Integrators who build arc-welding cells for makers of trailers, farm machines and vehicle frames need a floor-standing six-axis robot arm. It must carry a welding torch along long seams on work that stands all round it. They buy by yearly framework tender, compare offers on the same ratings, and keep spare wrists in stock, so a wrist must be quick to exchange on site. The shop air carries grinding dust and spatter.

The maker is a machine builder with its own machining and assembly halls. Tooling for any one piece must pay for itself within a year's output, and two fitters with a hoist, a press, an oven and ordinary hand tools must be able to assemble the arm.

| Need | Target or limit |
|---|---|
| Yearly volume | 1,500 |
| Payload at the tool flange | 30 kg, its centre up to 150 mm ahead of the flange and 150 mm off its axis |
| Wire feeder and other gear on the forearm | 350 N |
| Reach, first axis to wrist centre | 2,033 mm |
| Swing about the base | no closed sector |
| Speed | at least 110°/s on the three main axes, 220°/s on the wrist axes |
| Repeatability | ±0.2 mm |
| Mass with welding equipment | at most 800 kg |
| Tool interface | ISO 9409-1-100-6-M8 |
| Moving the arm | fork truck, tines 150 × 60 mm, adjustable to 1,200 mm over their outsides |
| Loss of power | holds any pose under full load |
| Wrist exchange | within 2 hours, no oil drained |
| Supply | 400 V three-phase, from a separate cabinet |
| Factory cost, without cabinet and welding equipment | at most €18,000 |

**Design reasoning**

**What the reach does to the shoulder**

I put the shoulder 350 mm out from axis 1. The link is 850 long and the forearm 820, set 145 above the elbow. Reach is 350 + 850 + √(820² + 145²) = 2,033 mm. The hand adds 170 to the flange.

The worst load centre lies √(320² + 150²) = 353 mm from the wrist centre, so 2.04 m from axis 2. Stretched level, axis 2 holds:

- payload: 300 N × 2.04 m = 612 N·m
- forearm gear: 350 N × 0.89 m = 311 N·m
- the arm and its welding equipment: about 1,860 N·m, an estimate until the first arm is weighed

That makes about 2,780 N·m, and this figure drives the layout.

**Options weighed**

| Choice | Alternative | Why it loses |
|---|---|---|
| Large shoulder drive, no balancer | Cylinder that carries half the load | 1,390 N·m on a 200 mm crank is 7 kN, with two more pivots and a bought unit to service. The cost aim decides. |
| Wrist motors behind the elbow | Motors at the wrist | 24 kg placed 0.7 m ahead of the elbow adds 168 N·m. Behind it, the same motors relieve axis 3 by about 75 N·m. |
| Belts and mitre gears ahead of the last reducers | Reducers first | 0.1 mm of gear play at radius 24 is 0.7 mm at the flange. Divided by 80, it is 0.01 mm. |
| Aluminium link arm | Ductile iron | With the same walls, about 60 kg becomes 160 kg and adds some 390 N·m to axis 2. |
| Torch lead outside the wrist | Hollow wrist | A 28 mm lead needs a larger bore through every wrist drive. Cost decides, and wrist turning is restricted. |

**Six drives against their loads**

| Axis | Needed, N·m | Rated / peak, N·m | Ratio | Speed |
|---|---|---|---|---|
| 1 | 3,200 to reach speed in 0.5 s (estimated 650 kg·m²) | 1,400 / 4,500 | 128 | 140°/s |
| 2 | 2,780 static | 3,700 / 7,000 | 140 | 126°/s |
| 3 | about 700 static | 1,500 / 3,000 | 128 | 140°/s |
| 4 | 115 | 190 / 450 | 80 | 260°/s |
| 5 | 115 | 165 / 410 | 80 | 245°/s |
| 6 | 300 N × 0.15 m = 45 | 100 / 230 | 80 | 322°/s |

Motor 2 gives 32 N·m at standstill: 32 × 140 × 0.85 = 3,808 N·m, just above its reducer's 3,700. It has the same flange frame as motors 1 and 3 and a longer stack, which lies inside the column. All reducers are bought cycloidal units with output bearings. Reducer 1 also carries about 4,000 N·m of static tilt, an estimate that goes into its order.

The link arm hangs on reducer 2's carrier by eighteen M12 screws on a 196 circle. At 60 kN each and a friction of 0.15 they hold 18 × 60 × 0.15 × 0.098 = 15.9 kN·m, over twice the peak.

**A full turn, and a stop for it**

With no closed sector, axis 1 must pass 360°. A fixed stop with these buffers would end the swing about 140° each way. So the column's dog pushes a slider along a track on reducer 1, ±45.5°, and the range becomes ±185°. Axes 2, 3 and 5 have fixed polyurethane buffers. On axis 2 the peak torque alone presses with 7,000 / 0.195 = 36 kN, so the link arm's wall is thickened under the stop posts.

**Three shafts through one forearm**

Two tubes, 30 and 20 mm outside, and a 12 mm shaft run inside one another. Motors 4 and 5 drive the tubes by belt, and motor 6 drives the shaft through a bellows coupling. Without support in the middle, the 12 mm shaft would whirl near 4,400 rpm, and the motor runs to 4,500. A bush halfway raises that to about 18,000 rpm.

Ball bearings locate the shafts at the rear. At the front the wrist plugs on by a key and two splines, so heat can lengthen the shafts freely. Belts are 15 mm wide, and 9 mm for axis 6's wrist belt. The hardest worked pulls about 17 N per mm at peak.

**Pieces at 1,500 a year**

Sand patterns suit this volume and allow cored hollows. Draft, machining stock and jig-drilled holes follow from that. Flat and round pieces come from sheet and bar without dedicated forming tools.

| Pieces | Material | Process |
|---|---|---|
| Base frame, column | ductile iron | sand cast, milled |
| Link arm, arm housing, wrist housing, fork, swing body, belt cover | aluminium A356 | sand cast, machined |
| Motor box, board box | aluminium A356 | one casting, two socket cuts |
| Motor flange, trunnion, round cover, bearing cap, input housing, bearing block, motor plate, gauge holders | aluminium 6061-T6 | turned, milled or laser-cut |
| Most shafts, all toothed pulleys | steel C45 | sawn or turned, milled; seats ground where needed |
| Motor pinions, wrist tube 5 | 16MnCr5 | hobbed, case hardened, ground |
| Tool flange, spline sleeves, stop blocks, slider | 42CrMo4 | turned or milled |
| Stop track, stop dog | S355 | laser-cut or milled |
| Drum shells, back and lugs, side-box lids | aluminium 5052-H32 | laser-cut; shells and back rolled |
| Turn plate, junction box, hood, brackets, fork pockets, straps | mild steel S235 | laser-cut or sawn; folded, rolled or welded as needed |
| Gauge stands, notch post | mild steel S235 | sawn; turned |
| Gauge cartridges | stainless steel 303 | turned |
| Junction gasket; resolver board | NBR; FR4 | die cut; assembled and varnished |

**Cables that follow axis 1**

Two conduits lie as opposite loops between the pedestal and a round drum, and rise behind the column. One feeds motors 1 and 2. The other follows the link arm to motors 3 to 6. A board at the base reads all six resolvers, so a single 6-pole data socket serves the cabinet. The welding hose slides in two holders on the link arm.

**Assembly and wrist exchange**

Base, reducer 1 and stop track come first. The column is lowered on, and motor 1 enters through the column's rear window. Reducer 2, link arm and motor 2 follow, then the forearm with reducer 3. The shafts are nested on a bench and pushed in from behind.

The wrist is filled and leak-tested on its own bench. Six M8 × 150 screws hold it. To change it, a fitter takes off the torch lead, sets axis 4 to zero, hangs the wrist from a hoist, removes axis 5's two buffers and those six screws, and draws the wrist forward with its oil inside.

**Check against the brief**

- Volume: suited to 1,500 a year by patterns, sheet and bar; line capacity and assembly by two fitters are to be tested, and the tooling's payback is not costed, which must be done piece by piece before release.
- Payload and forearm load: the six drives hold it at standstill; the tilting load on the reducers' bearings is to be tested. Axis 2 works at 75% of its rating by the estimated masses.
- Reach: met, 2,033 mm.
- Swing: met by the arm itself, 370°; whether the hose and wire conduit follow is to be tested.
- Speed: met, 126°/s at the slowest main axis and 245°/s at the slowest wrist axis. Stretched out at full speed, motor 2 sustains only 5,300 W / 314 rad/s × 140 × 0.85 = 2,010 N·m. Beyond that it draws on its short-time peak, so the effective torque over a working cycle at full reach must be worked out against the motor's rating, then tested.
- Repeatability: to be tested.
- Mass: met by estimate, about 700 kg; to be weighed.
- Tool interface: met in its diameters, threads and pin hole; the centring bore's depth, 6 mm, is to be checked against the standard.
- Fork truck: met in size, 187 × 80 mm clear past the hose clamp's screw ends, with tines set 1,150 to 1,170 mm over their outsides; set closer, they could rub the arm's cable conduit. The wire conduit runs through the left pocket and has to be drawn out first. Balance when folded is to be tested.
- Loss of power: every motor has a spring-applied brake. Brake 3 must hold 700 / 128 = 5.5 N·m, brakes 4 and 5 each 115 / 80 = 1.4 N·m, and brake 6 45 / 80 = 0.6 N·m; their motors' orders name no brake torque yet, and must. Brake 2 must hold 2,780 / 140 = 20 N·m; to be tested. That is the bare load: with 1.3 × 20 = 26 N·m, to allow for wear, only 6 N·m would be left to stop an arm that sinks at full speed when the power fails. So motor 2's order names a brake of 50 N·m and 5 kJ a stop. Its 50 × 140 = 7,000 N·m equals reducer 2's peak, with no room for a brake that grips harder than its nominal torque, so the highest torque must be agreed with the reducer's maker. The nominal torque leaves 4,220 N·m to slow about 600 kg·m², an estimate that includes motor 2's rotor. If the brake closes in 0.1 s, the arm sinks some 43°, or 61° with the brake worn to 50 / 1.3 = 38 N·m; to be tested.
- Wrist exchange: no oil is drained; the 2 hours are to be tested.
- Supply: met, 400 V motors fed from the cabinet.
- Dust and spatter: the gears run behind lip seals and the belts under covers; to be tested.
- Cost: not costed; bought parts, castings and shop hours must be summed against the €18,000. The missing balancer, the torch lead outside the wrist and the shared box casting serve it.

Weak spots, which stay open until the change or check named is done:

- The torch lead bears only about half a turn of axes 4 and 6 together. Twisted further, or wound round the wrist by opposite turns, it can tear with the welding current on, so while the lead is fitted the controller must keep each of the two axes, and their sum, within ±90°. The model has no such limit yet and allows both ±350°.
- The welding hose bends tightly when axis 3 is folded fully back, and its floor loops are unproven over axis 1's range. Its tightest bend must be compared with the least radius of the cables and hoses inside, and its arch or axis 3's range changed if it falls short; the loops need a trial over the full swing.
- A hit on the stops at full speed costs the buffers and calls for a crack inspection. I sized them for peak torque only, yet the arm brings ½ × 650 × 2.44² = 1.9 kJ to axis 1's stop. At that torque's 25 kN, a 50 mm buffer pressed to half its height takes up 0.6 kJ at most, so the stops miss this need. Stops and buffers must be worked out to catch the loaded arm from full speed, and tested by a hit; larger buffers may cost swing, of which axis 1 has 5° to spare each way.
- The arm housing's thick places may hold shrinkage voids, so first castings need an X-ray and a leak test.

The model that follows doesn't have these new stops and buffers yet, and they hold up release.

design.py (build123d, millimetres) builds the pieces and their assembly, and ends with product, the parts list, where each made piece names the folder of its shop programs. Its other words: bodies: what moves as one, the first standing still; joins: how the copies of a body hold; joints: a tree, each at 0 in the pose drawn; stops: copies that meet at the end of a range; couples: gears, screws, belts and cables; followers: pushed along until they touch; cables: drawn only; order: each copy with the way it comes from, and how far; show: about six seconds of the product at work; stands: false if it is held, hung or bolted down; mounted: what a wall, door or bench holds; pushed: stays until it is moved on; yearly: how many are made in a year; spec: the ratings, loads, sizes and flows of such a product; drives: what moves each axis; tools: tool points with their payload; unit: two parts of one bought reducer or screw; harnesses: wires and cables with their ends, holds and runs, cut to length. Part 1 of 6:

FILE: design.py
"""Six-axis industrial robot, 30 kg, 2033 mm reach, dressed for arc welding."""

import math
from bisect import bisect
from collections import defaultdict, namedtuple
from functools import cache
from itertools import accumulate

from build123d import *


X, Y, Z = Vector(1, 0, 0), Vector(0, 1, 0), Vector(0, 0, 1)

# ---- Axes
SHOULDER_OUT, SHOULDER_UP, LINK_LENGTH, ELBOW_OFFSET, FOREARM_LENGTH, HAND_LENGTH = 350, 815, 850, 145, 820, 170
SHOULDER = Vector(SHOULDER_OUT, 0, SHOULDER_UP)
ELBOW = SHOULDER + Z * LINK_LENGTH
WRIST = ELBOW + Vector(FOREARM_LENGTH, 0, ELBOW_OFFSET)
RANGES = {1: (-185, 185), 2: (-45, 125), 3: (-210, 68), 4: (-350, 350), 5: (-119, 119), 6: (-350, 350)}
OVERRUN = 1.5  # degrees from the end of a range to its buffer
Buffer = namedtuple("Buffer", "d high stud")
BUFFERS = {1: Buffer(35, 50, 8), 2: Buffer(50, 45, 10), 3: Buffer(40, 30, 8), 5: Buffer(25, 35, 6)}

# ---- Workshop standards
STOCK, DRAFT, CUTTER_R, EDGE = 3, 1.5, 9, 0.5
PITCH = {3: 0.5, 4: 0.7, 5: 0.8, 6: 1, 8: 1.25, 10: 1.5, 12: 1.75, 16: 2, 18: 1.5, 20: 1.5, 23: 1, 33: 2}
CLEARANCE = {3: 3.4, 4: 4.5, 5: 5.5, 6: 6.6, 8: 9, 10: 11, 12: 13.5, 16: 17.5, 20: 22}
HEAD = {3: 5.5, 4: 7, 5: 8.5, 6: 10, 8: 13, 10: 16, 12: 18, 16: 24}
COUNTERBORE = {4: 8, 5: 10, 6: 11, 8: 15, 10: 18, 12: 20, 16: 26, 20: 40}
HEX_KEY = {3: 2.5, 4: 3, 5: 4, 6: 5, 8: 6, 10: 8, 12: 10, 16: 14}
WASHER = {8: (15, 1.6), 10: (20, 2), 12: (24, 2.5)}  # ISO 10644, captive and hardened: under 220 MPa on the aluminium castings at full preload
DOWEL_L = {6: 16, 12: 24}  # ISO 8734, m6 in H7
SLOT_PLAY, SLOT_FLOAT = 0.02, 1  # a dowel that only clocks sits in a slot: over its size across, and each way along
BEARINGS = {3004: (20, 42, 16), 3201: (12, 32, 15.9), 6201: (12, 32, 10), 6804: (20, 32, 7), 6816: (80, 100, 10),
            6901: (12, 24, 6), 6904: (20, 37, 9), 6906: (30, 47, 9), 6908: (40, 62, 12)}
SHAFT_SEALS = {12: (19, 5), 15: (35, 7), 25: (35, 7), 40: (62, 7)}  # by shaft: outside, width
TIGHT, SHAFT_TIGHT = 0.007, 0.005  # on the radius of a bearing seat: N6 in housings and m5 on hubs, k5 on the thin shafts
LIGHT, SHAFT_LIGHT = 0.005, 0.002  # M5 in steel pulleys and j5 under a 6901: together they take 11 um of its 18 to 33 um of C4 clearance
HOUSED = {size: outside - 2 * TIGHT for size, (_, outside, _) in BEARINGS.items()}
IN_PULLEY = {size: BEARINGS[size][1] - 2 * LIGHT for size in (6901, 6904)}

# ---- Bought drives. A bolt circle is (count, thread, diameter, first angle).
Bolts = namedtuple("Bolts", "count m circle first")
Motor = namedtuple("Motor", "flange flange_t pilot bolts body body_l cap cap_l length shaft shaft_l journal raised", defaults=(0,))  # raised: the screws' seats above the flange
MAIN_MOTOR = Motor(192, 16, 180, Bolts(4, 12, 215, 45), 168, 205, 158, 255, 270, 32, 58, 32)
# Axis 2 has no counterbalance. Its motor has the same frame and a longer stack, whose added length lies in the column
ADDED_STACK = 45
SHOULDER_MOTOR = MAIN_MOTOR._replace(body_l=MAIN_MOTOR.body_l + ADDED_STACK, cap_l=MAIN_MOTOR.cap_l + ADDED_STACK, length=MAIN_MOTOR.length + ADDED_STACK, raised=ADDED_STACK)
WRIST_MOTOR = Motor(126, 12, 110, Bolts(4, 8, 145, 45), 122, 160, 108, 194, 207, 19, 30, 19)
BELT_MOTOR = WRIST_MOTOR._replace(shaft=22, shaft_l=70, journal=25)  # axes 4 and 5: a long shaft in a 6205 front bearing
MOTOR_KINDS = {1: ("Main motor", MAIN_MOTOR), 2: ("Shoulder motor", SHOULDER_MOTOR), 3: ("Main motor", MAIN_MOTOR),
               4: ("Belt motor", BELT_MOTOR), 5: ("Belt motor", BELT_MOTOR), 6: ("Wrist motor", WRIST_MOTOR)}
Reducer = namedtuple("Reducer", "flange flange_t body rear carrier length pilot case_bolts out_bolts input ratio")
REDUCER = {  # built to the robot maker's order, not from a catalogue
    1: Reducer(384, 24, 330, 20, 304, 90, 216, Bolts(20, 12, 356, 9), Bolts(16, 16, 250, 11.25), 72, 128),
    2: Reducer(340, 22, 264, 30, 230, 125, 130, Bolts(24, 12, 316, 7.5), Bolts(18, 12, 196, 10), 72, 140),
    3: Reducer(316, 20, 224, 15, 196, 110, 110, Bolts(24, 10, 292, 7.5), Bolts(15, 12, 166, 6), 72, 128),
    4: Reducer(180, 12, 130, 30, 108, 35, 56, Bolts(12, 6, 148, 15), Bolts(6, 8, 90, 0), 40, 80),
    5: Reducer(144, 10, 116, 8, 94, 34, 40, Bolts(12, 5, 130, 15), Bolts(8, 8, 64, 22.5), 22, 80),
    6: Reducer(116, 10, 86, 18, 70, 27, 30, Bolts(8, 5, 102, 22.5), Bolts(6, 6, 48, 30), 20, 80),
}
PILOT_H = 4
MOTOR_SPIGOT_D, MOTOR_SPIGOT_H = 124, 6  # on reducer 1's carrier, ground with its input bearings' seats: it centres the motor flange
O_RING_CORD, GLAND_H, GLAND_W = 1.5, 1.2, 2.2  # round the main motors' pilots, squeezed by a fifth

# ---- Base: origin on axis 1 at the floor
FOOT_R, FOOT_T, LUG_R, ANCHOR_R, ANCHOR_SPREAD = 300, 32, 350, 320, 9
ANCHOR_POCKET, ANCHOR_Z = (42, 142), 26
DECK_Z, PEDESTAL_R, PEDESTAL_Z, SUMP_Z = 62, 196, 375, 340
DRUM_R, DRUM_T, DRUM_TOP = 285, 6, 452  # the wall, on which the cable loops of axis 1 glide
SEAM_ANGLE, SEAM_GAP = 154, 0.2  # degrees: two shells that come off sideways, and a back that carries the junction box
DRUM_SCREW_Z, SHELL_SCREW_ANGLES, BACK_SCREW_ANGLES, BLANK_SCREW_Z = 48, (-62, 0, 62), (-14, 14), 417
STRAP_ARC, STRAP_T, STRAP_Z, STRAP_SCREW_Z, STRAP_SCREW_ANGLE = 13, 6, (360, 422), (372, 410), 4
DRUM_LUG_Y, DRUM_LUG_T, JUNCTION_SCREW_Y, JUNCTION_SCREW_Z = (98, 123), 15, 112, (156, 276)
DRUM_WINDOW, CABLE_Z = (200, 70), 103
LOOP_R, LOOP_ANGLE = 240, 140  # clamps of the axis 1 cable loops
TURN_Z = PEDESTAL_Z + REDUCER[1].length
PLATE_R, PLATE_T = 305, 8
TRACK_R, TRACK_T, TRACK_ARC, TRACK_SUNK = (166, 188, 196.5), 20, 105, 13  # trailing stop of axis 1: inside, rail, outside
SLIDER_W, SLIDER_H, DOG_H, DOG_LEAD, BUFFER_1_R = 60, 57, 44, 39, 182
JUNCTION_BACK, JUNCTION_W, JUNCTION_Z, SHEET_T, CLINCH_HOLE = -428, 300, (40, 320), 3, 8.7
SIDE_BOX, SIDE_BOX_AT = (136, 160, 90), (-354, 220)
BOARD_SIZE, BOARD_HOLES, BOARD_T, STANDOFF_H = (96, 116), (86, 106), 1.6, 8

# ---- Column: origin on axis 1 at the floor
# A row of a lofted body: station, u0, u1, v0, v1, the u of its crest, and how full its four quarters are.
COLUMN_ROWS = [  # station z, u is x, v is y
    (462, -262, 272, -262, 262, 0, 2, 2, 2, 2),
    (530, -258, 335, -260, 260, 0, 2, 2, 1.9, 2.1),
    (595, -240, 408, -252, 252, 0, 2.1, 2.05, 1.8, 2.4),
    (655, -180, 464, -234, 241, 20, 2.5, 2.3, 1.8, 2.9),
    (725, -82, 502, -202, 228, 90, 3, 2.6, 1.8, 3.6),
    (815, 44, 518, -148, 214, 210, 3.4, 2.8, 2.2, 4.2),
    (890, 154, 500, -104, 205, 300, 3.6, 3, 3.5, 4.2),
    (940, 230, 462, -90, 198, 338, 4, 3.2, 5, 4),
    (970, 287, 414, -86, 176, 348, 4.5, 3, 5, 3.2),
    (984, 330, 370, -70, 90, 350, 4, 2.6, 4, 2.6),
]
COLUMN_ROOM_ROWS = [
    (490, -247, 280, -247, 247, 0, 2, 2, 2, 2),
    (540, -242, 326, -245, 245, 0, 2, 2, 1.9, 2.1),
    (592, -223, 384, -238, 238, 0, 2.1, 2.05, 1.8, 2.35),
    (648, -165, 434, -222, 228, 20, 2.5, 2.3, 1.7, 2.8),
    (716, -70, 440, -192, 215, 85, 3, 2.6, 1.7, 3.4),
    (805, 54, 400, -139, 200, 200, 3.2, 2.7, 1.8, 3.2),
    (880, 163, 380, -88, 188, 280, 3.2, 2.9, 2.6, 3),
    (915, 218, 370, -70, 174, 305, 3.2, 3, 3, 3),
]
COLUMN_FLOOR_Z = COLUMN_ROOM_ROWS[0][0]
WINDOW_AT, WINDOW_SLOPE, WINDOW_SIZE = (-8, 0, 776), 35, (184, 152)
MOTOR_1_Z, REDUCER_2_Y, MOTOR_POCKET_R, MOTOR_POCKET_END_Y = 580, -85, 127, 250
MOTOR_2_Y, REDUCER_2_BORE_L = 35, REDUCER[2].rear + 2  # the floor of motor 2's pocket, and the depth of the reducer's seat
OIL_PORT_R = 111
FORK_BOSS_X, FORK_BOSS_Z, FORK_BOSS_Y = (-76, 52), (592, 652), 269
EYE_LUG, EYE_LUG_Y = [(-72, 679, 9), (-142, 679, 9), (-142, 636, 12), (-104, 580, 12), (-72, 580, 9)], (60, 262)  # its root, in x and z
# Three M16 eyes DIN 580 on a three-leg sling lift the folded robot (A2 -45, A3 68)
EYES, EYE_SEAT_D, EYE_THREAD_L = [(-114, -236, 671), (-114, 236, 671), (SHOULDER_OUT, 150, 971)], 38, 34
RATING_PAD, RATING_PAD_AT, RATING_PAD_WAY = (90, 66, 4), (188, 237, 634), (0.12, 1, 0.07)
POCKET_X, POCKET_Y, POCKET_Z, POCKET_WALL = (-115, 135), (390, 590), (665, 755), 5
FORK_PLATE, GUSSET_T, GUSSET_GAP = (180, 140, 12), 10, 56
HOOD_X, HOOD_W, HOOD_TOP, HOOD_T = (-338, -252), 212, 590, 2
HOOD_SCREWS = [(-263, side * 70) for side in (-1, 1)]
HOOD_OUTLET, HOOD_HOLE, HOOD_SLOT = (-286, 502), 52, 42  # x, z of the conduits in the hood's sides
STOP_R, STOP_BLOCK, BUFFER_Y = 195, (40, 25, 36, 58), -135
STOP_LUG, STOP_LUG_Y = [(167, -3, 6), (223, -3, 6), (219, 20, 20), (170, 63, 8), (141, 63, 6)], (-20, -160)  # its root: outward from axis 2, back from the buffer's seat
FRONT_HOLE_Z, SIDE_HOLE, CABLE_NOTCH = 524, (108, 668), (-186, 184)

# ---- Link arm: origin on axis 2 in the robot's middle plane
LINK_ROWS = [  # station z, u is y, v is x
    (-157, -300, -200, -16, 16, -250, 3, 3, 3, 3),
    (-145, -322, -172, -63, 63, -255, 3.4, 3.4, 3, 3),
    (-112, -338, -168, -112, 112, -262, 3.6, 3.6, 3, 3),
    (-60, -356, -168, -146, 146, -270, 3.6, 3.6, 3, 3),
    (0, -372, -168, -158, 158, -276, 3.6, 3.6, 3, 3),
    (150, -392, -182, -151, 151, -286, 3.2, 3.2, 3, 3),
    (400, -388, -203, -132, 132, -292, 3.2, 3.2, 3.2, 3.2),
    (640, -378, -198, -114, 114, -285, 3.2, 3.2, 3.2, 3.2),
    (740, -364, -178, -117, 117, -272, 3.6, 3.6, 3, 3),
    (810, -346, -150, -131, 131, -258, 4.5, 4.5, 3, 3),
    (850, -336, -140, -134, 134, -250, 5, 5, 3, 3),
    (901, -324, -140, -124, 124, -244, 5, 5, 3, 3),
    (945, -314, -140, -95, 95, -240, 5, 5, 3, 3),
    (973, -306, -150, -53, 53, -236, 4.5, 4.5, 3, 3),
    (983, -290, -180, -15, 15, -235, 3, 3, 3, 3),
]
LINK_FACE_Y, LINK_SEAT_Y, LINK_FLOOR_Y = -123, -210, -240
LINK_BARREL_R, LINK_POCKET_R = {2: 147, 3: 127}, {2: 118, 3: 110}
HOSE_PADS, HOSE_PAD_Y = (227, 642), -398
INNER_CLAMP_Z, INNER_CLAMP_Y = 52, -292
POST_ANGLE, POST_Y = {2: 13, 3: 25}, (-232, -112)  # each face of a stop post leans by this angle, to meet its buffer squarely
POST_PAD_Y, POST_PAD_R, POST_PAD_H = {2: -216, 3: -224}, (50, 250), 50  # inside, a pad thickens the wall under each stop post and runs out at 1 in 4
POST_ROOT_R, POST_EDGE_R = 10, 3

# ---- Arm housing: origin on axis 3 in the robot's middle plane
ARM_ROWS = [  # station x, u is z, v is y
    (-209, -64, 216, -78, 78, 75, 8, 8, 8, 8),
    (-130, -128, 220, -86, 80, 65, 5, 5, 6, 6),
    (0, -168, 229, -92, 84, 60, 4.5, 4.5, 5, 5),
    (100, -136, 232, -92, 88, 80, 3.6, 3.6, 4, 4),
    (200, -42, 235, -92, 91, 115, 2.8, 2.8, 3, 3),
    (290, 48, 236, -91, 91, 142, 2.1, 2.1, 2.2, 2.2),
    (353, 55, 235, -90, 90, 145, 2, 2, 2, 2),
]
ARM_ROOM_ROWS = [
    (-80, 70, 215, -76, 70, 145, 4, 4, 3, 3),
    (20, -40, 218, -78, 72, 100, 3.6, 3.6, 3.8, 3.8),
    (110, -108, 221, -79, 76, 85, 3.2, 3.2, 3.6, 3.6),
    (200, -24, 224, -80, 79, 115, 2.6, 2.6, 2.8, 2.8),
    (280, 56, 224, -79, 79, 142, 2.1, 2.1, 2.2, 2.2),
    (321, 68, 222, -77, 77, 145, 2, 2, 2, 2),
]
ARM_BACK, ARM_NOSE, ARM_TOP, MOTOR_PLATE_T = -205, 350, 238, 15
MOTOR_3_Y, MOTOR_3_TURN, REDUCER_3_Y, SCOOP_R = 35, 125, -100, 138
WRIST_MOTORS = {4: (160, ELBOW_OFFSET), 5: (0, ELBOW_OFFSET - 135), 6: (0, ELBOW_OFFSET)}  # y, z
MOTOR_4_AHEAD = 44
BELT_ROOM_R, SHAFT_WALL_X = 40, -106
CAP_X, CAP_HOLE, CAP_Y = (-156, -135), 60, (-84, 228)
FEEDER_PADS, FEEDER_PAD_SPREAD = (-130, 130), 28
SIDE_FLAT, SIDE_FLAT_AT = (126, 84, 36), (270, 87, 145)
NOSE_PILOT, NOSE_BOLT_R, NOSE_BOLT_ANGLES, NOSE_DOWEL_ANGLE = 80, 78, (76, 90, 104, 256, 270, 284), 180  # the wrist's six M8
CABLE_WAY_R, CABLE_WAY_ANGLE, CABLE_WAY_D = 255, 19, 46

# ---- Wrist: origin at the wrist centre
FORK_BACK = -310
HOUSING_L = FOREARM_LENGTH + FORK_BACK - REDUCER[4].length - ARM_NOSE
FORK_ROWS = [  # station x, u is z, v is y
    (-305, -84, 84, -80, 84, 0, 2, 2, 2, 2),
    (-265, -73, 73, -74, 72, 0, 2.3, 2.2, 2.3, 2.2),
    (-210, -68, 68, -72, 66, 0, 2.8, 2.5, 2.8, 2.5),
    (-140, -69, 69, -74, 80, 0, 3.4, 3, 3.4, 3),
    (-70, -74, 74, -76, 86, 0, 5, 5, 5, 5),
    (0, -77, 77, -76, 82, 0, 6, 6, 6, 6),
]
CHEEK_R, CHEEK_GAP, CHEEK_Y, CROTCH_X = 80, 53, 84, -135
CASE_TAIL_R, CASE_FACE_Y, CASE_FLOOR_Y, CASE_RIM, COVER_H = 62, -86, -64, 17, 23
CROSS_X = {5: -250, 6: -190}  # cross shafts
CHAMBER_R, BLOCK_R, BLOCK_T, TOWER_R, TOWER_H = 29, 42, 25, 23, 39
SWING_W, SWING_R, SWING_NOSE, NOSE_R, CARTRIDGE_D = 100, 52, 85, 46, 54
TRUNNION_BOLTS, INPUT_BOLTS = Bolts(8, 4, 70, 30), Bolts(6, 6, 70, 30)  # the trunnion's screws pass the hollow pulley's rim
REDUCER_6_X = 125
FLANGE_D, FLANGE_BORE, FLANGE_BOLTS, FLANGE_PIN = 125, 63, Bolts(6, 8, 100, 30), 8  # ISO 9409-1-100-6-M8
FLANGE_T = HAND_LENGTH - REDUCER_6_X - REDUCER[6].length

# ---- Transmission
Splines = namedtuple("Splines", "module teeth play")  # 20 degree involute
PINION, PINION_HUB, PINION_L, PINION_GAP = Splines(2, 28, 0.2), 24, 50, 8  # it floats 0.1 off centre; the motor's pilots allow 0.04 at most
PLUG_SPLINES, HOB_RUN_OUT = {5: Splines(0.5, 36, 0.03), 6: Splines(0.5, 20, 0.03)}, 7  # by which the wrist plugs into the forearm's shafts
MITRE_MODULE, MITRE_TEETH, MITRE_FACE, MITRE_BACK, MITRE_SCREW, MITRE_JOURNAL = 2, 24, 9, 42, 34, 45
GEAR_SHIM, GEAR_SHIMS = 0.5, {12: 15, 20: 23, 30: 35}  # bore: outside. One behind each gear, picked from 0.3 to 0.7 to set its mounting distance
HALF_TOOTH = 180 / MITRE_TEETH
MITRE_SPIRAL = 20  # degrees: little enough that the thrust parts the gears in both directions
ARM_PULLEY_TEETH, WRIST_PULLEY_TEETH, BELT_PITCH, GROOVE_R, GROOVE_DEPTH, GROOVE_TIP_R = 36, {5: 40, 6: 36}, 5, 1.6, 2.1, 0.5  # HTD 5M
ARM_PULLEY_W, WRIST_PULLEY_W, PULLEY_FLANGE, PULLEY_HUB = 17, {5: 17, 6: 11}, 2, 16  # no belt pulls more than 17 N a mm of width at peak torque
ARM_BELT_AT = {5: 52, 4: 84}  # from the wrist motors' face
WRIST_BELT_AT = {6: 68, 5: 82}  # from the middle plane
BELT_BACK, MOTOR_SHIFT = 1.7, 2.5  # motors 4 and 5 slide so far each way in their slots: in to take the arm belts, out to tension them
IDLER_AT = {6: (-80, 8), 5: (-125, -13)}  # x, z of the rollers that tension the wrist belts
IDLER_D, IDLER_HUB, IDLER_THROW, IDLER_FOOT = 30, 20, 3, 8
HUB_GAP, HUB_SCREW = 8, 11
PULLEY_SHOULDER, PULLEY_SCREW, PULLEY_SHRINK = 26, 32, 0.015  # from the motor's face; the motor pulleys are shrunk on against the shoulder
Key = namedtuple("Key", "w h length seat way")  # depths of the seat in the shaft and of the way in the hub
KEYS = {12: Key(4, 4, 14, 2.5, 1.8), 19: Key(6, 6, 20, 3.5, 2.8), 22: Key(6, 6, 28, 3.5, 2.8),
        **dict.fromkeys((20, 30), Key(5, 3, 16, 1.9, 1.2))}  # DIN 6885, the low form on tubes
# A collar runs from the bearing seat's end to that place. A land is hardened and plunge ground, for a lip seal or needles. Splines are (axis, end), from the start.
Shaft = namedtuple("Shaft", "d bore start end keys seat collar tapped land splines tight", defaults=(None, None, (), None, None, SHAFT_TIGHT))
SHAFTS = {
    "Drive tube 4": Shaft(30, 24, 103, 595, (112.5, 583)),
    "Drive tube 5": Shaft(20, 14.2, 66.5, 630, (75.5,), (66.5, 94)),
    "Drive shaft 6": Shaft(12, 0, 34, 644, (), (34, 59)),
    "Wrist tube 5": Shaft(20, 14.2, 660, 765, (753,), land=(683, 715), splines=(5, 676)),
    "Wrist shaft 6": Shaft(12, 0, 646, 900, (885,), land=(760, 776), splines=(6, 660)),
    "Cross shaft 5": Shaft(12, 0, 19, 97.8, (32, 89.5), (MITRE_BACK, 73), WRIST_BELT_AT[5], (1,), (73, WRIST_BELT_AT[5])),
    "Cross shaft 6": Shaft(12, 0, 19, 83.8, (32, 75.5), (MITRE_BACK, MITRE_BACK + BEARINGS[3201][2]), WRIST_BELT_AT[6], (1,), (57, WRIST_BELT_AT[6])),
    "Through shaft": Shaft(12, 0, -92.5, 97.8, (-85.4, 89.5), (74, 80), WRIST_BELT_AT[5], (1, -1), (64, 74), tight=SHAFT_LIGHT),
    "Input shaft": Shaft(12, 0, 19, 130, (32, 119), (MITRE_BACK, 99), 105, tight=SHAFT_LIGHT),
}
Sleeve = namedtuple("Sleeve", "d bore start seat length")  # its seat is shrunk on the long shaft and holds six times the peak torque; the rest is splined
SLEEVES = {5: Sleeve(26, 19.93, 612, 46, 63), 6: Sleeve(16, 11.94, 632, 13, 26)}
STEADY_BUSHES = {"Drive tube 5": 340, "Wrist tube 5": 670}
COLLAR_D, BOND_GAP, SLEEVE_SEAT_L, HOLLOW_KEY, INPUT_4_SLEEVE = 15, 0.02, 20, 32, 135

# ---- Cable fittings and welding equipment
Clamp = namedtuple("Clamp", "name length width high bore screws")  # DIN 3015-1 block clamps, groups 5 and 4; each bore is a little under its conduit
CLAMP, HOSE_CLAMP = Clamp("Clamp half", 71, 30, 58, 34, 52), Clamp("Hose clamp half", 59, 30, 42, 30, 40)
CLAMP_RISE = CLAMP.high / 2
TIE_POST_AF, TIE_POSTS = 13, {"Tie post": 50, "Long tie post": 150}
GUIDE_BORE, GUIDE_RISE, GUIDE_FOOT, GUIDE_SCREWS = 54, 36, 5, 38
WRAP_R, WRAP_ANGLES = 314, (-78, 78)
FEEDER_RISE, FEEDER_X, FEEDER_SCREWS = 45, (-170, 150), [(x, y) for x in (-120, 110) for y in (-74, 74)]
BRACKET_T, BRACKET_REACH, HOSE_CLAMP_AT = 8, 310, (50, -114)

# ---- Mastering: in the pose as drawn each gauge pin stands over a notch in the next link
GAUGE_THREAD, GAUGE_STUD, GAUGE_RELIEF, GAUGE_H, GAUGE_PIN_D = 10, 10, 2.65, 22, 4
GAUGE_REACH, GAUGE_GAP = {1: 13.5, 2: 43.5, 3: 43.5, 4: 13.5, 5: 13.5, 6: 13.5}, 1.5  # from the cartridge's seat to the notched face; the pin at rest ends short of it
GAUGE_STAND, STAND_RISE, STAND_SCREWS = (10, 44, 45), 34, [(0, -16), (0, 16)]
HOLDER_FOOT, HOLDER_W, HOLDER_H, HOLDER_REACH, HOLDER_NOSE, HOLDER_SCREWS = 13, 26, 21, 38, 9.5, [(0, -7), (0, 7)]
FLANGE_NOTCH_Z = 4.5  # from the tool flange's back: gauge 6 ends 4 behind the tool face
LINK_TRACK_W, FORK_TRACK_X = {2: 37, 3: 16}, -315  # how far the pins' tracks are machined on the link arm's barrels and the fork's collar
# The notch of axis 1 stands on a bracket that is dowelled to the base's pedestal, and passes through the drum without touching it
GAUGE_1_AT, NOTCH_ARM_X, NOTCH_ARM_Z, NOTCH_ARM_T = (345, 158), (-333, -297), 326, 20
NOTCH_ROOT_X, NOTCH_STEM_W, NOTCH_SCREW_Y, NOTCH_DOWEL_Y = -192, 76, 12, 28


# ======== Features shared by the pieces
Drilling = namedtuple("Drilling", "kind at along d depth")  # kind: clear, flat, ream or tap
Seat = namedtuple("Seat", "plane d high inner lead", defaults=(0, 0))  # a round machined face or bore, from its floor outward
Pad = namedtuple("Pad", "plane w h high r", defaults=(CUTTER_R,))  # an oblong machined face


class Slot(Pad):
    """A pad whose flanks fit a dowel."""


def frame(at, z_dir, x_dir=None):
    return Plane(at, x_dir=x_dir or (X if abs(Vector(z_dir).X) < 0.01 else Y if abs(Vector(z_dir).Y) < 0.01 else Z), z_dir=z_dir)


def polar(r, angle):
    return r * math.cos(math.radians(angle)), r * math.sin(math.radians(angle))


def spun(plane, angle):
    return Plane(plane.origin, x_dir=plane.x_dir.rotate(Axis((0, 0, 0), plane.z_dir), angle), z_dir=plane.z_dir)


def flipped(plane):
    return Plane(plane.origin, x_dir=plane.x_dir, z_dir=-plane.z_dir)


def spots(plane, points):
    return [Plane(plane.from_local_coords(tuple(p)), x_dir=plane.x_dir, z_dir=plane.z_dir) for p in points]


def ring(plane, bolts):
    return spots(plane, [polar(bolts.circle / 2, bolts.first + k * 360 / bolts.count) for k in range(bolts.count)])


def corners(w, h):
    return [(i * w / 2, j * h / 2) for i in (-1, 1) for j in (-1, 1)]


def holes(kind, faces, d, depth, above=0):
    """Holes into the given faces, begun `above` them."""
    return [Drilling(kind, f.origin + f.z_dir * above, -f.z_dir, d, depth + above) for f in faces]


def bolt_holes(faces, m, depth, sunk=0, washer=False):
    """Clearance holes under the faces that the heads bear on, counterbored or spot-faced if sunk."""
    return (holes("flat", faces, WASHER[m][0] + 1 if washer else COUNTERBORE[m], 0, sunk) if sunk else []) + holes("clear", faces, CLEARANCE[m], depth, min(sunk, 8))


def dowel_holes(faces, d):
    return holes("ream", faces, d, DOWEL_L[d] / 2 + 0.5)


def dowel_slot(face, toward, d, t=0):
    """Blind, or through a plate. It points at the pilot or first dowel, so that their distance may stray"""
    depth = (t or DOWEL_L[d] / 2) + 0.5
    floor = frame(face.offset(-depth).origin, face.z_dir, toward.origin - face.origin)
    return Slot(floor, d + 2 * SLOT_FLOAT, d + SLOT_PLAY, depth, (d + SLOT_PLAY) / 2)


def hole_and_slot(faces, d, t=0):
    """For a pair of dowels."""
    first, second = faces
    return [*(holes("ream", [first], d, t + 2) if t else dowel_holes([first], d)), dowel_slot(second, first, d, t)]


def outline(points):
    """A face from corners (x, y) or (x, y, radius)."""
    face = Face(Wire.make_polygon([p[:2] for p in points]))
    for x, y, radius in (p for p in points if len(p) == 3):
        face = face.fillet_2d(radius, [face.vertices().sort_by_distance((x, y, 0))[0]])
    return face if face.normal_at().Z > 0 else -face


def broken(points, edge=EDGE):
    """A turned outline with a chamfer on each square outside corner."""
    turn = math.copysign(1, sum(a[0] * b[1] - b[0] * a[1] for a, b in zip(points, points[1:] + points[:1])))
    out = []
    for a, b, c in zip(points[-1:] + points[:-1], points, points[1:] + points[:1]):
        u, v = Vector(b) - Vector(a), Vector(c) - Vector(b)
        if b[0] > 0 and u.normalized().cross(v.normalized()).Z * turn > 0.99 and min(u.length, v.length) > 2.5 * edge:
            out += [tuple(Vector(b) - u.normalized() * edge)[:2], tuple(Vector(b) + v.normalized() * edge)[:2]]
        else:
            out.append(b)
    return out


def turned(points, plane=Plane.XY):
    """The outline (r, z) revolved about the plane's z."""
    return plane * Solid.revolve(Plane.XZ * outline(points), 360, Axis.Z)


def rod(plane, d, z0, z1, bore=0):
    return turned([(bore / 2, z0), (d / 2, z0), (d / 2, z1), (bore / 2, z1)], plane)


def cone(plane, r, length, draft=DRAFT):
    """A round boss that narrows with its draft; a negative draft gives a pocket."""
    return turned([(0, 0), (r, 0), (r - length * math.tan(math.radians(draft)), length), (0, length)], plane)


def prism(plane, face, length):
    return Solid.extrude(plane * face, plane.z_dir * length)


def oblong(w, h, r):
    with BuildSketch() as sketch:
        if abs(min(w, h) - 2 * r) < 1e-6:
            SlotOverall(max(w, h), 2 * r, rotation=0 if w > h else 90)
        else:
            RectangleRounded(w, h, r)
    return sketch.face()


def boss(plane, w, h, r, length, draft=DRAFT):
    less = length * math.tan(math.radians(draft))
    return Solid.make_loft([(plane * oblong(w + 2 * less, h + 2 * less, r + less)).outer_wire(), (plane.offset(length) * oblong(w, h, r)).outer_wire()], True)


def cutter(feature):
    """The metal that a seat, pad or hole takes away."""
    if isinstance(feature, Pad):
        return prism(feature.plane, oblong(feature.w, feature.h, feature.r), feature.high)
    if isinstance(feature, Seat):
        r, high, lead = feature.d / 2, feature.high, feature.lead
        mouth = [(r, high - lead), (r + lead + 0.2, high + 0.2)] if lead else [(r, high)]
        return turned([(feature.inner / 2, 0), (r, 0), *mouth, (feature.inner / 2, mouth[-1][1])], feature.plane)
    r, depth = feature.d / 2, feature.depth
    wall = [(r, 0), (r, depth)]
    if feature.kind == "tap":
        r, depth = r - PITCH[feature.d] / 2, depth + 3 * PITCH[feature.d]
        wall += [(r, feature.depth), (r, depth)]
    if feature.kind == "ream":
        r, depth = r - 0.075, depth + 0.5
        wall += [(r, feature.depth), (r, depth)]
    return turned([(0, 0), *wall, (0, depth + (0 if feature.kind == "flat" else 0.6 * r))], frame(feature.at, feature.along))


def machine(features):
    """Cuts faces and bores one after another, then the holes kind by kind."""
    for feature in features:
        if not isinstance(feature, Drilling):
            add(cutter(feature), mode=Mode.SUBTRACT)
    for kind in ("flat", "clear", "ream", "tap"):
        if tools := [cutter(f) for f in features if isinstance(f, Drilling) and f.kind == kind]:
            add(tools, mode=Mode.SUBTRACT)


def threads(features):
    return [{"male": False, "d": f.d, "pitch": PITCH[f.d], "from": f.at, "to": f.at + f.along * f.depth} for f in features if isinstance(f, Drilling) and f.kind == "tap"]


def cross_section(station, u0, u1, v0, v1, crest, *fullness):
    """Four superellipse quarters that meet at the parting, v = 0, with draft. 2 is an ellipse, 6 nearly square."""
    edges = []
    for high, back, front in ((v1, fullness[1], fullness[3]), (v0, fullness[0], fullness[2])):
        lean, fine = min(math.tan(math.radians(DRAFT)) * abs(high), 0.15 * (u1 - u0)), []
        for k in range(401):
            c, s = math.cos(k * math.pi / 400), math.sin(k * math.pi / 400)
            reach, n = (u1 - crest, front) if c > 0 else (u0 - crest, back)
            rise = s ** (2 / n) if 0 < k < 400 else 0
            fine.append(Vector(station, crest + (reach - math.copysign(lean, reach) * rise) * abs(c) ** (2 / n), high * rise))
        run = [0, *accumulate((b - a).length for a, b in zip(fine, fine[1:]))]
        marks = [(bisect(run, s := run[-1] * k / 16) - 1, s) for k in range(1, 16)]
        points = [fine[0], *(fine[i] + (fine[i + 1] - fine[i]) * ((s - run[i]) / (run[i + 1] - run[i])) for i, s in marks), fine[-1]]
        ways = [Vector(0, -lean, way * high).normalized() * (run[-1] / 16) for way in (1, -1)]
        edges.append(Edge.make_spline(points, ways, parameters=list(range(17)), scale=False))
    return Wire(edges)


def sculpted(rows, along, count):
    """A smooth body through the rows, lofted at even steps on curves that never overshoot them."""
    steps = [math.hypot(b[0] - a[0], max(abs(v - u) for u, v in zip(a[1:5], b[1:5]))) for a, b in zip(rows, rows[1:])]
    rates = [[(v - u) / h for u, v in zip(a, b)] for a, b, h in zip(rows, rows[1:], steps)]
    slopes = [rates[0], *([2 * p * q / (p + q) if p * q > 0 else 0 for p, q in zip(a, b)] for a, b in zip(rates, rates[1:])), rates[-1]]
    wires = []
    for i in range(count):
        s, k = i * sum(steps) / (count - 1), 0
        while k < len(steps) - 1 and s > steps[k]:
            s, k = s - steps[k], k + 1
        t, h = s / steps[k], steps[k]
        wires.append(along * cross_section(*[(1 + 2 * t) * (1 - t) ** 2 * a + t * (1 - t) ** 2 * h * p + t * t * (3 - 2 * t) * b + t * t * (t - 1) * h * q
                                             for a, b, p, q in zip(rows[k], rows[k + 1], slopes[k], slopes[k + 1])]))
    return Solid.make_loft(wires)


def lengthwise(rows, count):
    """A sculpted body along x whose rows give z, then y."""
    return sculpted([(s, u0, u1, -v1, -v0, crest, b, a, d, c) for s, u0, u1, v0, v1, crest, a, b, c, d in rows], frame((0, 0, 0), -Y), count)


def right_face(y, x=0, z=0):
    """A face on the link arm's side: its own x is x, its own y is z."""
    return frame((x, y, z), -Y)


def left_face(y, x=0, z=0):
    return frame((x, y, z), Y)


def radial(plane, r, angle):
    """A spot on a face, its x along the radius."""
    return spun(spots(plane, [polar(r, angle)])[0], angle)


def side(r, z, angle=0):
    """A spot on a round piece's side."""
    return frame((*polar(r, angle), z), (*polar(1, angle), 0), Z)


def sealed_pilot(seat):
    """A main motor's pilot bore, with the step for its O-ring"""
    return [Seat(seat.offset(-GLAND_H), MAIN_MOTOR.pilot + 2 * GLAND_W, GLAND_H, 150), Seat(seat.offset(-6), MAIN_MOTOR.pilot + 0.04, 6 - GLAND_H, 140, 0.4)]


def clamp_spots(plane, size=CLAMP):
    return spots(plane, [(-size.screws / 2, 0), (size.screws / 2, 0)])


def guide_spots(plane):
    return spots(plane, [(0, -GUIDE_SCREWS / 2), (0, GUIDE_SCREWS / 2)])


def stop_seat(face, angle):
    return spun(radial(face, STOP_R, angle), 90)


def stop_spots(plane):
    return spots(plane, [(-26, 0), (-2, 0)])


def stop_dowel(plane):
    return spots(plane, [(15.5, 0)])


def buffer_seat(plane, r, back):
    """A face that lies `back` beside the plane's x axis, `r` out along it, and looks at that axis."""
    return frame(plane.from_local_coords((r, back)), plane.y_dir * -math.copysign(1, back), plane.z_dir)


def out_dowel(axis, face):
    """Place and size of the dowel that clocks a link on its reducer's carrier"""
    r, angle, d = {2: (80, 0, 12), 3: (68, 18, 12), 4: (42, 180, 6), 6: (24, 0, 6)}[axis]
    return radial(face, r, angle), d


def out_dowel_slot(axis, face):
    spot, d = out_dowel(axis, face)
    return dowel_slot(flipped(spot), face, d)


def gauge_hole(plane):
    return holes("tap", [plane], GAUGE_THREAD, GAUGE_STUD + 4)


def notch(face):
    """The cone in which a gauge pin stands lowest at the axis's zero; masked in painting."""
    return holes("clear", [face], 6, 0.3, 1)


def gauge_track(floor, r, high):
    """The round that passes under a gauge pin, milled true with the axis."""
    return Seat(floor, 2 * r + 4 * CUTTER_R, high, 2 * r)


def track_stock(floor, r, high):
    return turned([(r - 5, 0.5), (r - 1, 0.5), (r + STOCK + 1, 2), (r + STOCK + 1, high), (r - 5, high)], floor)


def nose_spots(face):
    return spots(face, [polar(NOSE_BOLT_R, angle) for angle in NOSE_BOLT_ANGLES])


def nose_dowel(face):
    return radial(face, NOSE_BOLT_R, NOSE_DOWEL_ANGLE)


def case_spots(axis, face):
    """A reducer's case screws. Reducer 4 has none at top and bottom, where the wrist's own screws pass."""
    return [s for s in ring(face, REDUCER[axis].case_bolts) if axis != 4 or all((s.origin - n.origin).length > COUNTERBORE[8] for n in nose_spots(face))]


def stand_seat(face, axis, angle):
    return radial(face, LINK_BARREL_R[axis] + GAUGE_REACH[axis] - GAUGE_STAND[0] / 2, angle)


def stand_gauge(seat):
    return frame(seat.from_local_coords((GAUGE_STAND[0] / 2, 0, STAND_RISE)), seat.x_dir, seat.z_dir)


def holder_gauge(seat):
    return spots(seat.offset(HOLDER_H), [(HOLDER_REACH, 0)])[0]


def key_floor(d, z):
    return side(d / 2 - KEYS[d].seat, z)


def key_top(d):
    return d / 2 - KEYS[d].seat + KEYS[d].h


def key_seat(d, z, run_out=0):
    key = KEYS[d]
    return Pad(key_floor(d, z - run_out / 2), key.length + run_out, key.w, key.seat + 0.5, key.w / 2)


def keyway(d, z0, z1):
    return Pos(Z=z0) * Solid.make_box(d / 2 + KEYS[d].way, KEYS[d].w, z1 - z0, Plane((0, -KEYS[d].w / 2, 0)))


# ======== Base frame
REDUCER_1_SEAT = frame((0, 0, PEDESTAL_Z), Z)
LOWER_LOOP_SEATS = [radial(Plane.XY.offset(DECK_Z), LOOP_R, side * LOOP_ANGLE) for side in (1, -1)]
SHELL_MIDDLES = (SEAM_ANGLE / 2, -SEAM_ANGLE / 2)
SHELL_SCREWS = [side(DRUM_R, DRUM_SCREW_Z, middle + angle) for middle in SHELL_MIDDLES for angle in SHELL_SCREW_ANGLES]
BACK_SCREWS = [side(DRUM_R, DRUM_SCREW_Z, 180 + angle) for angle in BACK_SCREW_ANGLES]
LUG_ANGLES = (0, 120, 240)
ANCHORS = spots(Plane.XY.offset(FOOT_T), [polar(ANCHOR_R, lug + side * ANCHOR_SPREAD) for lug in LUG_ANGLES for side in (-1, 1)])
ANCHOR_POCKETS = [Pad(radial(Plane.XY.offset(ANCHOR_Z), polar(ANCHOR_R, ANCHOR_SPREAD)[0], lug), *ANCHOR_POCKET, FOOT_T - ANCHOR_Z, 18) for lug in LUG_ANGLES]
NOTCH_ROOT = frame((NOTCH_ROOT_X, 0, NOTCH_ARM_Z + NOTCH_ARM_T / 2), -X)
NOTCH_SCREWS, NOTCH_DOWELS = [spots(NOTCH_ROOT, [(-y, 0), (y, 0)]) for y in (NOTCH_SCREW_Y, NOTCH_DOWEL_Y)]
SUMP_PORTS = spots(frame((0, 0, SUMP_Z - 20), -Z), [(-80, 0), (80, 0)])  # the milling fixture's holes, plugged for good
OIL_DRAIN_1 = side(PEDESTAL_R + 1, SUMP_Z + 7, 144)  # behind the left drum shell
BASE_EARTHS, RING_LUG_T = spots(Plane.XY.offset(DECK_Z), [(-222, -15), (-222, 15)]), 1  # masked in painting
BASE_CUTS = [
    Seat(frame((0, 0, 0), -Z), 2 * LUG_R + 10, STOCK + 1, 480),
    Seat(REDUCER_1_SEAT, 2 * PEDESTAL_R + 8, STOCK + 1, 310),
    Seat(REDUCER_1_SEAT.offset(-22), REDUCER[1].body + 0.1, 22, 290, 1),
    Seat(Plane.XY.offset(DECK_Z), 2 * DRUM_R + 6, STOCK + 1, 405),
    Seat(Plane.XY.offset(FOOT_T), 2 * DRUM_R + 32, DECK_Z - FOOT_T, 2 * (DRUM_R - DRUM_T) - 0.4),
    Pad(frame((NOTCH_ROOT_X - 10, 0, NOTCH_ARM_Z - 3), Z), 20, NOTCH_STEM_W + 40, PEDESTAL_Z - NOTCH_ARM_Z + 4),
    *ANCHOR_POCKETS,
    *bolt_holes(ANCHORS, 20, FOOT_T + STOCK),
    *holes("tap", NOTCH_SCREWS, 8, 22),
    *dowel_holes(NOTCH_DOWELS, 6),
    *holes("ream", spots(Plane.XY.offset(FOOT_T), [polar(ANCHOR_R, lug) for lug in LUG_ANGLES[1:]]), 20, FOOT_T + 4),
    *holes("tap", ring(REDUCER_1_SEAT, REDUCER[1].case_bolts), 12, 24),
    *holes("tap", [s.offset(-DRUM_T) for s in SHELL_SCREWS + BACK_SCREWS], 6, 12),
    *holes("tap", [s for seat in LOWER_LOOP_SEATS for s in clamp_spots(seat)] + BASE_EARTHS, 6, 14),
    *holes("tap", SUMP_PORTS, 18, 24),
    *holes("clear", [OIL_DRAIN_1], 12, 42),
    *holes("tap", [OIL_DRAIN_1], 18, 15),
]


@cache
def base_body():
    with BuildPart() as part:
        add(turned([(0, -STOCK), (FOOT_R, -STOCK), (FOOT_R - 1, FOOT_T - 1, 5), (DRUM_R - DRUM_T + STOCK + 1, FOOT_T - 1), (DRUM_R - DRUM_T + STOCK, DECK_Z + STOCK),
                    (PEDESTAL_R + 6, DECK_Z + STOCK), (PEDESTAL_R, PEDESTAL_Z + STOCK), (0, PEDESTAL_Z + STOCK)]))
        with BuildSketch(Plane.XY.offset(-STOCK)):
            with PolarLocations(0, len(LUG_ANGLES)):
                add(outline([(240, -150), (LUG_R - 8, -72, 40), (LUG_R + 1, 0, 300), (LUG_R - 8, 72, 40), (240, 150)]))
        extrude(amount=FOOT_T - 1 + STOCK, taper=DRAFT)
    return part.part


@cache
def base_rooms():
    """The hollow under the pedestal, and the oil sump under reducer 1"""
    under = turned([(0, -STOCK - 1), (258, -STOCK - 1), (255, 38, 14), (PEDESTAL_R - 10, 42, 20), (PEDESTAL_R - 18, SUMP_Z - 20, 20), (0, SUMP_Z - 20)])
    sump = turned([(0, SUMP_Z), (161, SUMP_Z, 8), (162.5, PEDESTAL_Z + STOCK + 1), (0, PEDESTAL_Z + STOCK + 1)])
    return [under, sump]


@cache
def make_base_frame():
    with BuildPart() as part:
        add(base_body())
        add(base_rooms(), mode=Mode.SUBTRACT)
        machine(BASE_CUTS)
    return part.part


# ======== Rotating column
COLUMN_SOLE = frame((0, 0, TURN_Z), -Z)
REDUCER_2_SEAT = right_face(REDUCER_2_Y, SHOULDER_OUT, SHOULDER_UP)
MOTOR_2_SEAT = left_face(MOTOR_2_Y, SHOULDER_OUT, SHOULDER_UP)
WINDOW = frame(WINDOW_AT, Z.rotate(Axis.Y, -WINDOW_SLOPE), X.rotate(Axis.Y, -WINDOW_SLOPE))
STOP_2_LINES = {way: spun(right_face(STOP_LUG_Y[0], SHOULDER_OUT, SHOULDER_UP), 90 - end + way * (OVERRUN + POST_ANGLE[2])) for way, end in zip((1, -1), RANGES[2])}
BUFFER_2_SEATS = [frame(seat.origin, seat.z_dir - Y * math.tan(math.radians(DRAFT)), line.x_dir) for way, line in STOP_2_LINES.items()
                  for seat in [buffer_seat(line.offset(STOP_LUG_Y[0] - BUFFER_Y), STOP_R, way * BUFFERS[2].high)]]
DOG_SCREWS, DOG_DOWEL = [(190, -22), (190, 22)], [(190, 0)]
COLUMN_POSTS = spots(Plane.XY.offset(COLUMN_FLOOR_Z), [(262, -24), (-20, 176)])
FORK_SEATS = [frame((sum(FORK_BOSS_X) / 2, side * FORK_BOSS_Y, sum(FORK_BOSS_Z) / 2), Y * side, X * -side) for side in (-1, 1)]
FORK_BOLTS = corners(FORK_BOSS_X[1] - FORK_BOSS_X[0], FORK_BOSS_Z[1] - FORK_BOSS_Z[0])
PLATE_SCREWS = spots(COLUMN_SOLE, [polar(225, a) for a in (-110, -35, 35, 110)])
PLATE_DOWELS = spots(COLUMN_SOLE, [polar(225, a) for a in (-95, 95)])
EYE_SEATS = [frame(at, Z) for at in EYES]
COLUMN_BOLTS = ring(Plane.XY.offset(COLUMN_FLOOR_Z - 2), REDUCER[1].out_bolts)
OIL_PORTS_2 = spots(MOTOR_2_SEAT, [(0, -OIL_PORT_R), (0, OIL_PORT_R)])
STAND_2 = stand_seat(right_face(-120, SHOULDER_OUT, SHOULDER_UP), 2, 262)

COLUMN_CUTS = [
    Seat(COLUMN_SOLE, 570, STOCK + 0.5, 130),
    Seat(COLUMN_SOLE.offset(-28), REDUCER[1].pilot + 0.1, 28, REDUCER[1].pilot - 40, 1),
    Seat(REDUCER_2_SEAT, REDUCER[2].flange + 2, STOCK + 0.2, 200),
    Pad(STAND_2, 30, 62, STOCK + 1),
    Seat(REDUCER_2_SEAT.offset(-REDUCER_2_BORE_L), REDUCER[2].body + 0.04, REDUCER_2_BORE_L, 224, 1),
    Seat(MOTOR_2_SEAT, 250, STOCK + 0.5, 72),
    *sealed_pilot(MOTOR_2_SEAT),
    *[Pad(seat, 200, 110, STOCK + 1) for seat in FORK_SEATS],
    *[Seat(seat, EYE_SEAT_D, 9) for seat in EYE_SEATS],
    *bolt_holes(COLUMN_BOLTS, 16, 26, 3),
    *holes("tap", PLATE_SCREWS, 8, 28),
    *dowel_holes(PLATE_DOWELS, 6),
    *holes("tap", ring(REDUCER_2_SEAT, REDUCER[2].case_bolts), 12, 22),
    *holes("tap", BUFFER_2_SEATS, BUFFERS[2].stud, 15),
    *holes("tap", spots(COLUMN_SOLE, DOG_SCREWS), 16, 30),
    *dowel_holes(spots(COLUMN_SOLE, DOG_DOWEL), 12),
    *holes("tap", [flipped(seat.offset(TURN_Z - COLUMN_FLOOR_Z)) for seat in COLUMN_POSTS], 8, 28),
    *holes("tap", ring(MOTOR_2_SEAT, MAIN_MOTOR.bolts), 12, 27),
    *holes("tap", OIL_PORTS_2, 18, 26),
    *holes("tap", [s for seat in FORK_SEATS for s in spots(seat, FORK_BOLTS)], 16, 22),
    *holes("tap", spots(Plane.XY.offset(HOOD_TOP - HOOD_T), HOOD_SCREWS), 6, 13),
    *holes("tap", EYE_SEATS, 16, EYE_THREAD_L),
    *holes("tap", spots(STAND_2, STAND_SCREWS), 5, 12),
]


@cache
def column_body():
    middle = right_face(0, SHOULDER_OUT, SHOULDER_UP)
    with BuildPart() as part:
        add(sculpted(COLUMN_ROWS, Plane.ZX, 22))
        # Flange of reducer 2
        add(turned([(0, 0), (160, 0), (160, 20), (176, 44, 10), (175, 100), (0, 100)], middle))
        # Relief for the link arm's barrel
        add(turned([(0, STOCK), (186, STOCK), (290, 110), (290, 200), (0, 200)], REDUCER_2_SEAT), mode=Mode.SUBTRACT)
        # Lugs for the buffers of axis 2, and the pad for its gauge
        for way, line in STOP_2_LINES.items():
            extrude(line * outline([(r, way * (BUFFERS[2].high + back), corner) for r, back, corner in STOP_LUG]), STOP_LUG_Y[0] - STOP_LUG_Y[1], taper=DRAFT)
        add(boss(STAND_2.offset(-50), 20, 50, 5, 50 + STOCK))
        # Bosses for the fork pockets and lifting eyes
        for seat in FORK_SEATS:
            root = Vector(0, seat.z_dir.Y * 120, seat.origin.Z)
            for x in FORK_BOSS_X:
                add(boss(frame(root + X * x, seat.z_dir), 36, 98, 8, FORK_BOSS_Y + STOCK - 120))
            extrude(right_face(seat.z_dir.Y * EYE_LUG_Y[0]) * outline(EYE_LUG), EYE_LUG_Y[1] - EYE_LUG_Y[0], dir=seat.z_dir, taper=DRAFT)
        # Pad for the rating plate
        add(boss(frame(RATING_PAD_AT, RATING_PAD_WAY, Z.cross(Vector(RATING_PAD_WAY))).offset(-10), *RATING_PAD, 10, 20))
        # Lintel that carries the cable hood
        add(prism(frame((-215, 0, HOOD_TOP - HOOD_T - 11), -X), oblong(HOOD_W - 16, 22, 4), 58))
    return part.part


@cache
def column_room():
    with BuildPart() as part:
        add(sculpted(COLUMN_ROOM_ROWS, Plane.ZX, 16))
        with BuildSketch(WINDOW.offset(-70)):
            Ellipse(*WINDOW_SIZE)
        extrude(amount=130)
        add(turned([(0, -320), (143, -320), (146, -42, 12), (180, -36), (304, 92), (304, 200), (0, 200)], REDUCER_2_SEAT), mode=Mode.SUBTRACT)
        add(rod(COLUMN_SOLE, REDUCER[1].pilot - 2 * STOCK, -35, 50))
        # Cable ways: up from the base, in at the front, out to motor 2
        add(prism(frame((CABLE_NOTCH[0], 0, TURN_Z + 30), -X), oblong(CABLE_NOTCH[1], 136, 15), 125))
        add(rod(frame((250, 0, FRONT_HOLE_Z), X), 54, 0, 150))
        add(cone(left_face(180, *SIDE_HOLE), 24, 110))
    return part.part


def column_pockets():
    """Gear room of reducer 2 and the pocket of motor 2, with the wall between them."""
    wall, end = REDUCER_2_Y - MOTOR_2_Y, REDUCER_2_Y - MOTOR_POCKET_END_Y
    return turned([(0, 8), (129, 8), (124, wall + 22, 3), (87, wall + 22), (86.5, wall - STOCK), (MOTOR_POCKET_R, wall - STOCK),
                   (MOTOR_POCKET_R + 5, end), (0, end)], REDUCER_2_SEAT)


@cache
def make_column():
    with BuildPart() as part:
        add(column_body())
        add(column_room(), mode=Mode.SUBTRACT)
        add(column_pockets(), mode=Mode.SUBTRACT)
        machine(COLUMN_CUTS)
    return part.part


# ======== Link arm
LINK_ENDS = {2: 0, 3: LINK_LENGTH}
LINK_BOLTS = {axis: ring(right_face(LINK_FLOOR_Y + 2, 0, z), REDUCER[axis].out_bolts) for axis, z in LINK_ENDS.items()}
HOSE_SEATS = [right_face(HOSE_PAD_Y, 0, z) for z in HOSE_PADS]
INNER_CLAMP_SEAT = right_face(INNER_CLAMP_Y, 0, INNER_CLAMP_Z)
POST_2_FACES = [frame(spot.origin, spot.y_dir * way) for way in (1, -1) for spot in [radial(right_face(BUFFER_Y), STOP_R, 90 + way * POST_ANGLE[2])]]
BUFFER_3_SEATS = [buffer_seat(spun(right_face(BUFFER_Y, 0, LINK_LENGTH), 270 - way * POST_ANGLE[3]), STOP_R, way * (STOP_BLOCK[1] + BUFFERS[3].high)) for way in (1, -1)]
POST_PADS = [left_face(POST_PAD_Y[axis], 0, faces[0].origin.Z) for axis, faces in ((2, POST_2_FACES), (3, BUFFER_3_SEATS))]
STAND_3 = stand_seat(right_face(REDUCER_3_Y), 3, 8.5)
LINK_NOTCHES = [frame(gauge.offset(-GAUGE_REACH[axis]).origin + shift, gauge.z_dir) for axis, gauge, shift in ((2, stand_gauge(STAND_2), -SHOULDER), (3, stand_gauge(STAND_3), Z * LINK_LENGTH))]
LINK_TRACKS = {axis: left_face(LINK_FACE_Y - LINK_TRACK_W[axis], 0, z) for axis, z in LINK_ENDS.items()}
LINK_CUTS = [
    *[gauge_track(floor, LINK_BARREL_R[axis], LINK_TRACK_W[axis] + 2 * STOCK) for axis, floor in LINK_TRACKS.items()],
    *[cut for axis, z in LINK_ENDS.items() for cut in (
        Seat(left_face(LINK_FACE_Y, 0, z), 2 * LINK_BARREL_R[axis] + 4, 2 * STOCK, 2 * LINK_BARREL_R[axis] - 32),
        Seat(left_face(LINK_SEAT_Y, 0, z), REDUCER[axis].carrier + 2, STOCK + 1),
        Seat(left_face(LINK_SEAT_Y - PILOT_H - 1, 0, z), REDUCER[axis].pilot + 0.08, PILOT_H + 1, 0, 1))],
    *[Pad(seat, 96, 64, 2 * STOCK) for seat in [*HOSE_SEATS, INNER_CLAMP_SEAT]],
    Seat(right_face(LINK_FLOOR_Y + 3, 0, LINK_LENGTH), 104, 4),
    *bolt_holes(LINK_BOLTS[2] + LINK_BOLTS[3], 12, 31, 3, washer=True),
    *[out_dowel_slot(axis, right_face(LINK_SEAT_Y, 0, z)) for axis, z in LINK_ENDS.items()],
    *[hole for face in LINK_NOTCHES for hole in notch(face)],
    *holes("tap", clamp_spots(INNER_CLAMP_SEAT) + [s for seat in HOSE_SEATS for s in guide_spots(seat)], 6, 14),
    *holes("tap", BUFFER_3_SEATS, BUFFERS[3].stud, 14),
]


@cache
def link_body():
    beam, halves = sculpted(LINK_ROWS, frame((0, 0, 0), -X, Z), 44), []
    with BuildPart() as part:
        add(beam)
        for axis, z in LINK_ENDS.items():
            add(rod(right_face(LINK_FACE_Y, 0, z), 2 * LINK_BARREL_R[axis], -2, 125))
            add(track_stock(LINK_TRACKS[axis], LINK_BARREL_R[axis], LINK_TRACK_W[axis] + 2))
        # Stop posts of axes 2 and 3, rounded at their roots, and pads for the hose clamps
        for face in POST_2_FACES + BUFFER_3_SEATS:
            post = boss(frame((0, sum(POST_Y) / 2, max(face.origin.Z, STOP_R)), X * math.copysign(1, face.origin.X)), POST_Y[1] - POST_Y[0], 46, 10, 60)
            half = post.split(face, Keep.BOTTOM)
            halves.append(half.fillet(POST_EDGE_R, half.faces().filter_by(face).edges()))
            add(halves[-1])
        roots = [edge for edge in part.edges() if all(shape.distance_to(edge.center()) < 0.1 for shape in (Compound(halves), beam))]
        fillet(roots, POST_ROOT_R)
        for side in (X, -X):
            for z in HOSE_PADS:
                add(boss(frame((0, HOSE_PAD_Y + 23, z), side), 50, 54, 2, 18))
    return part.part


def link_pockets():
    return [turned([(0, 0), (LINK_POCKET_R[axis], 0, 5), (LINK_POCKET_R[axis] + 6, 200), (0, 200)], right_face(LINK_FLOOR_Y, 0, z)) for axis, z in LINK_ENDS.items()]
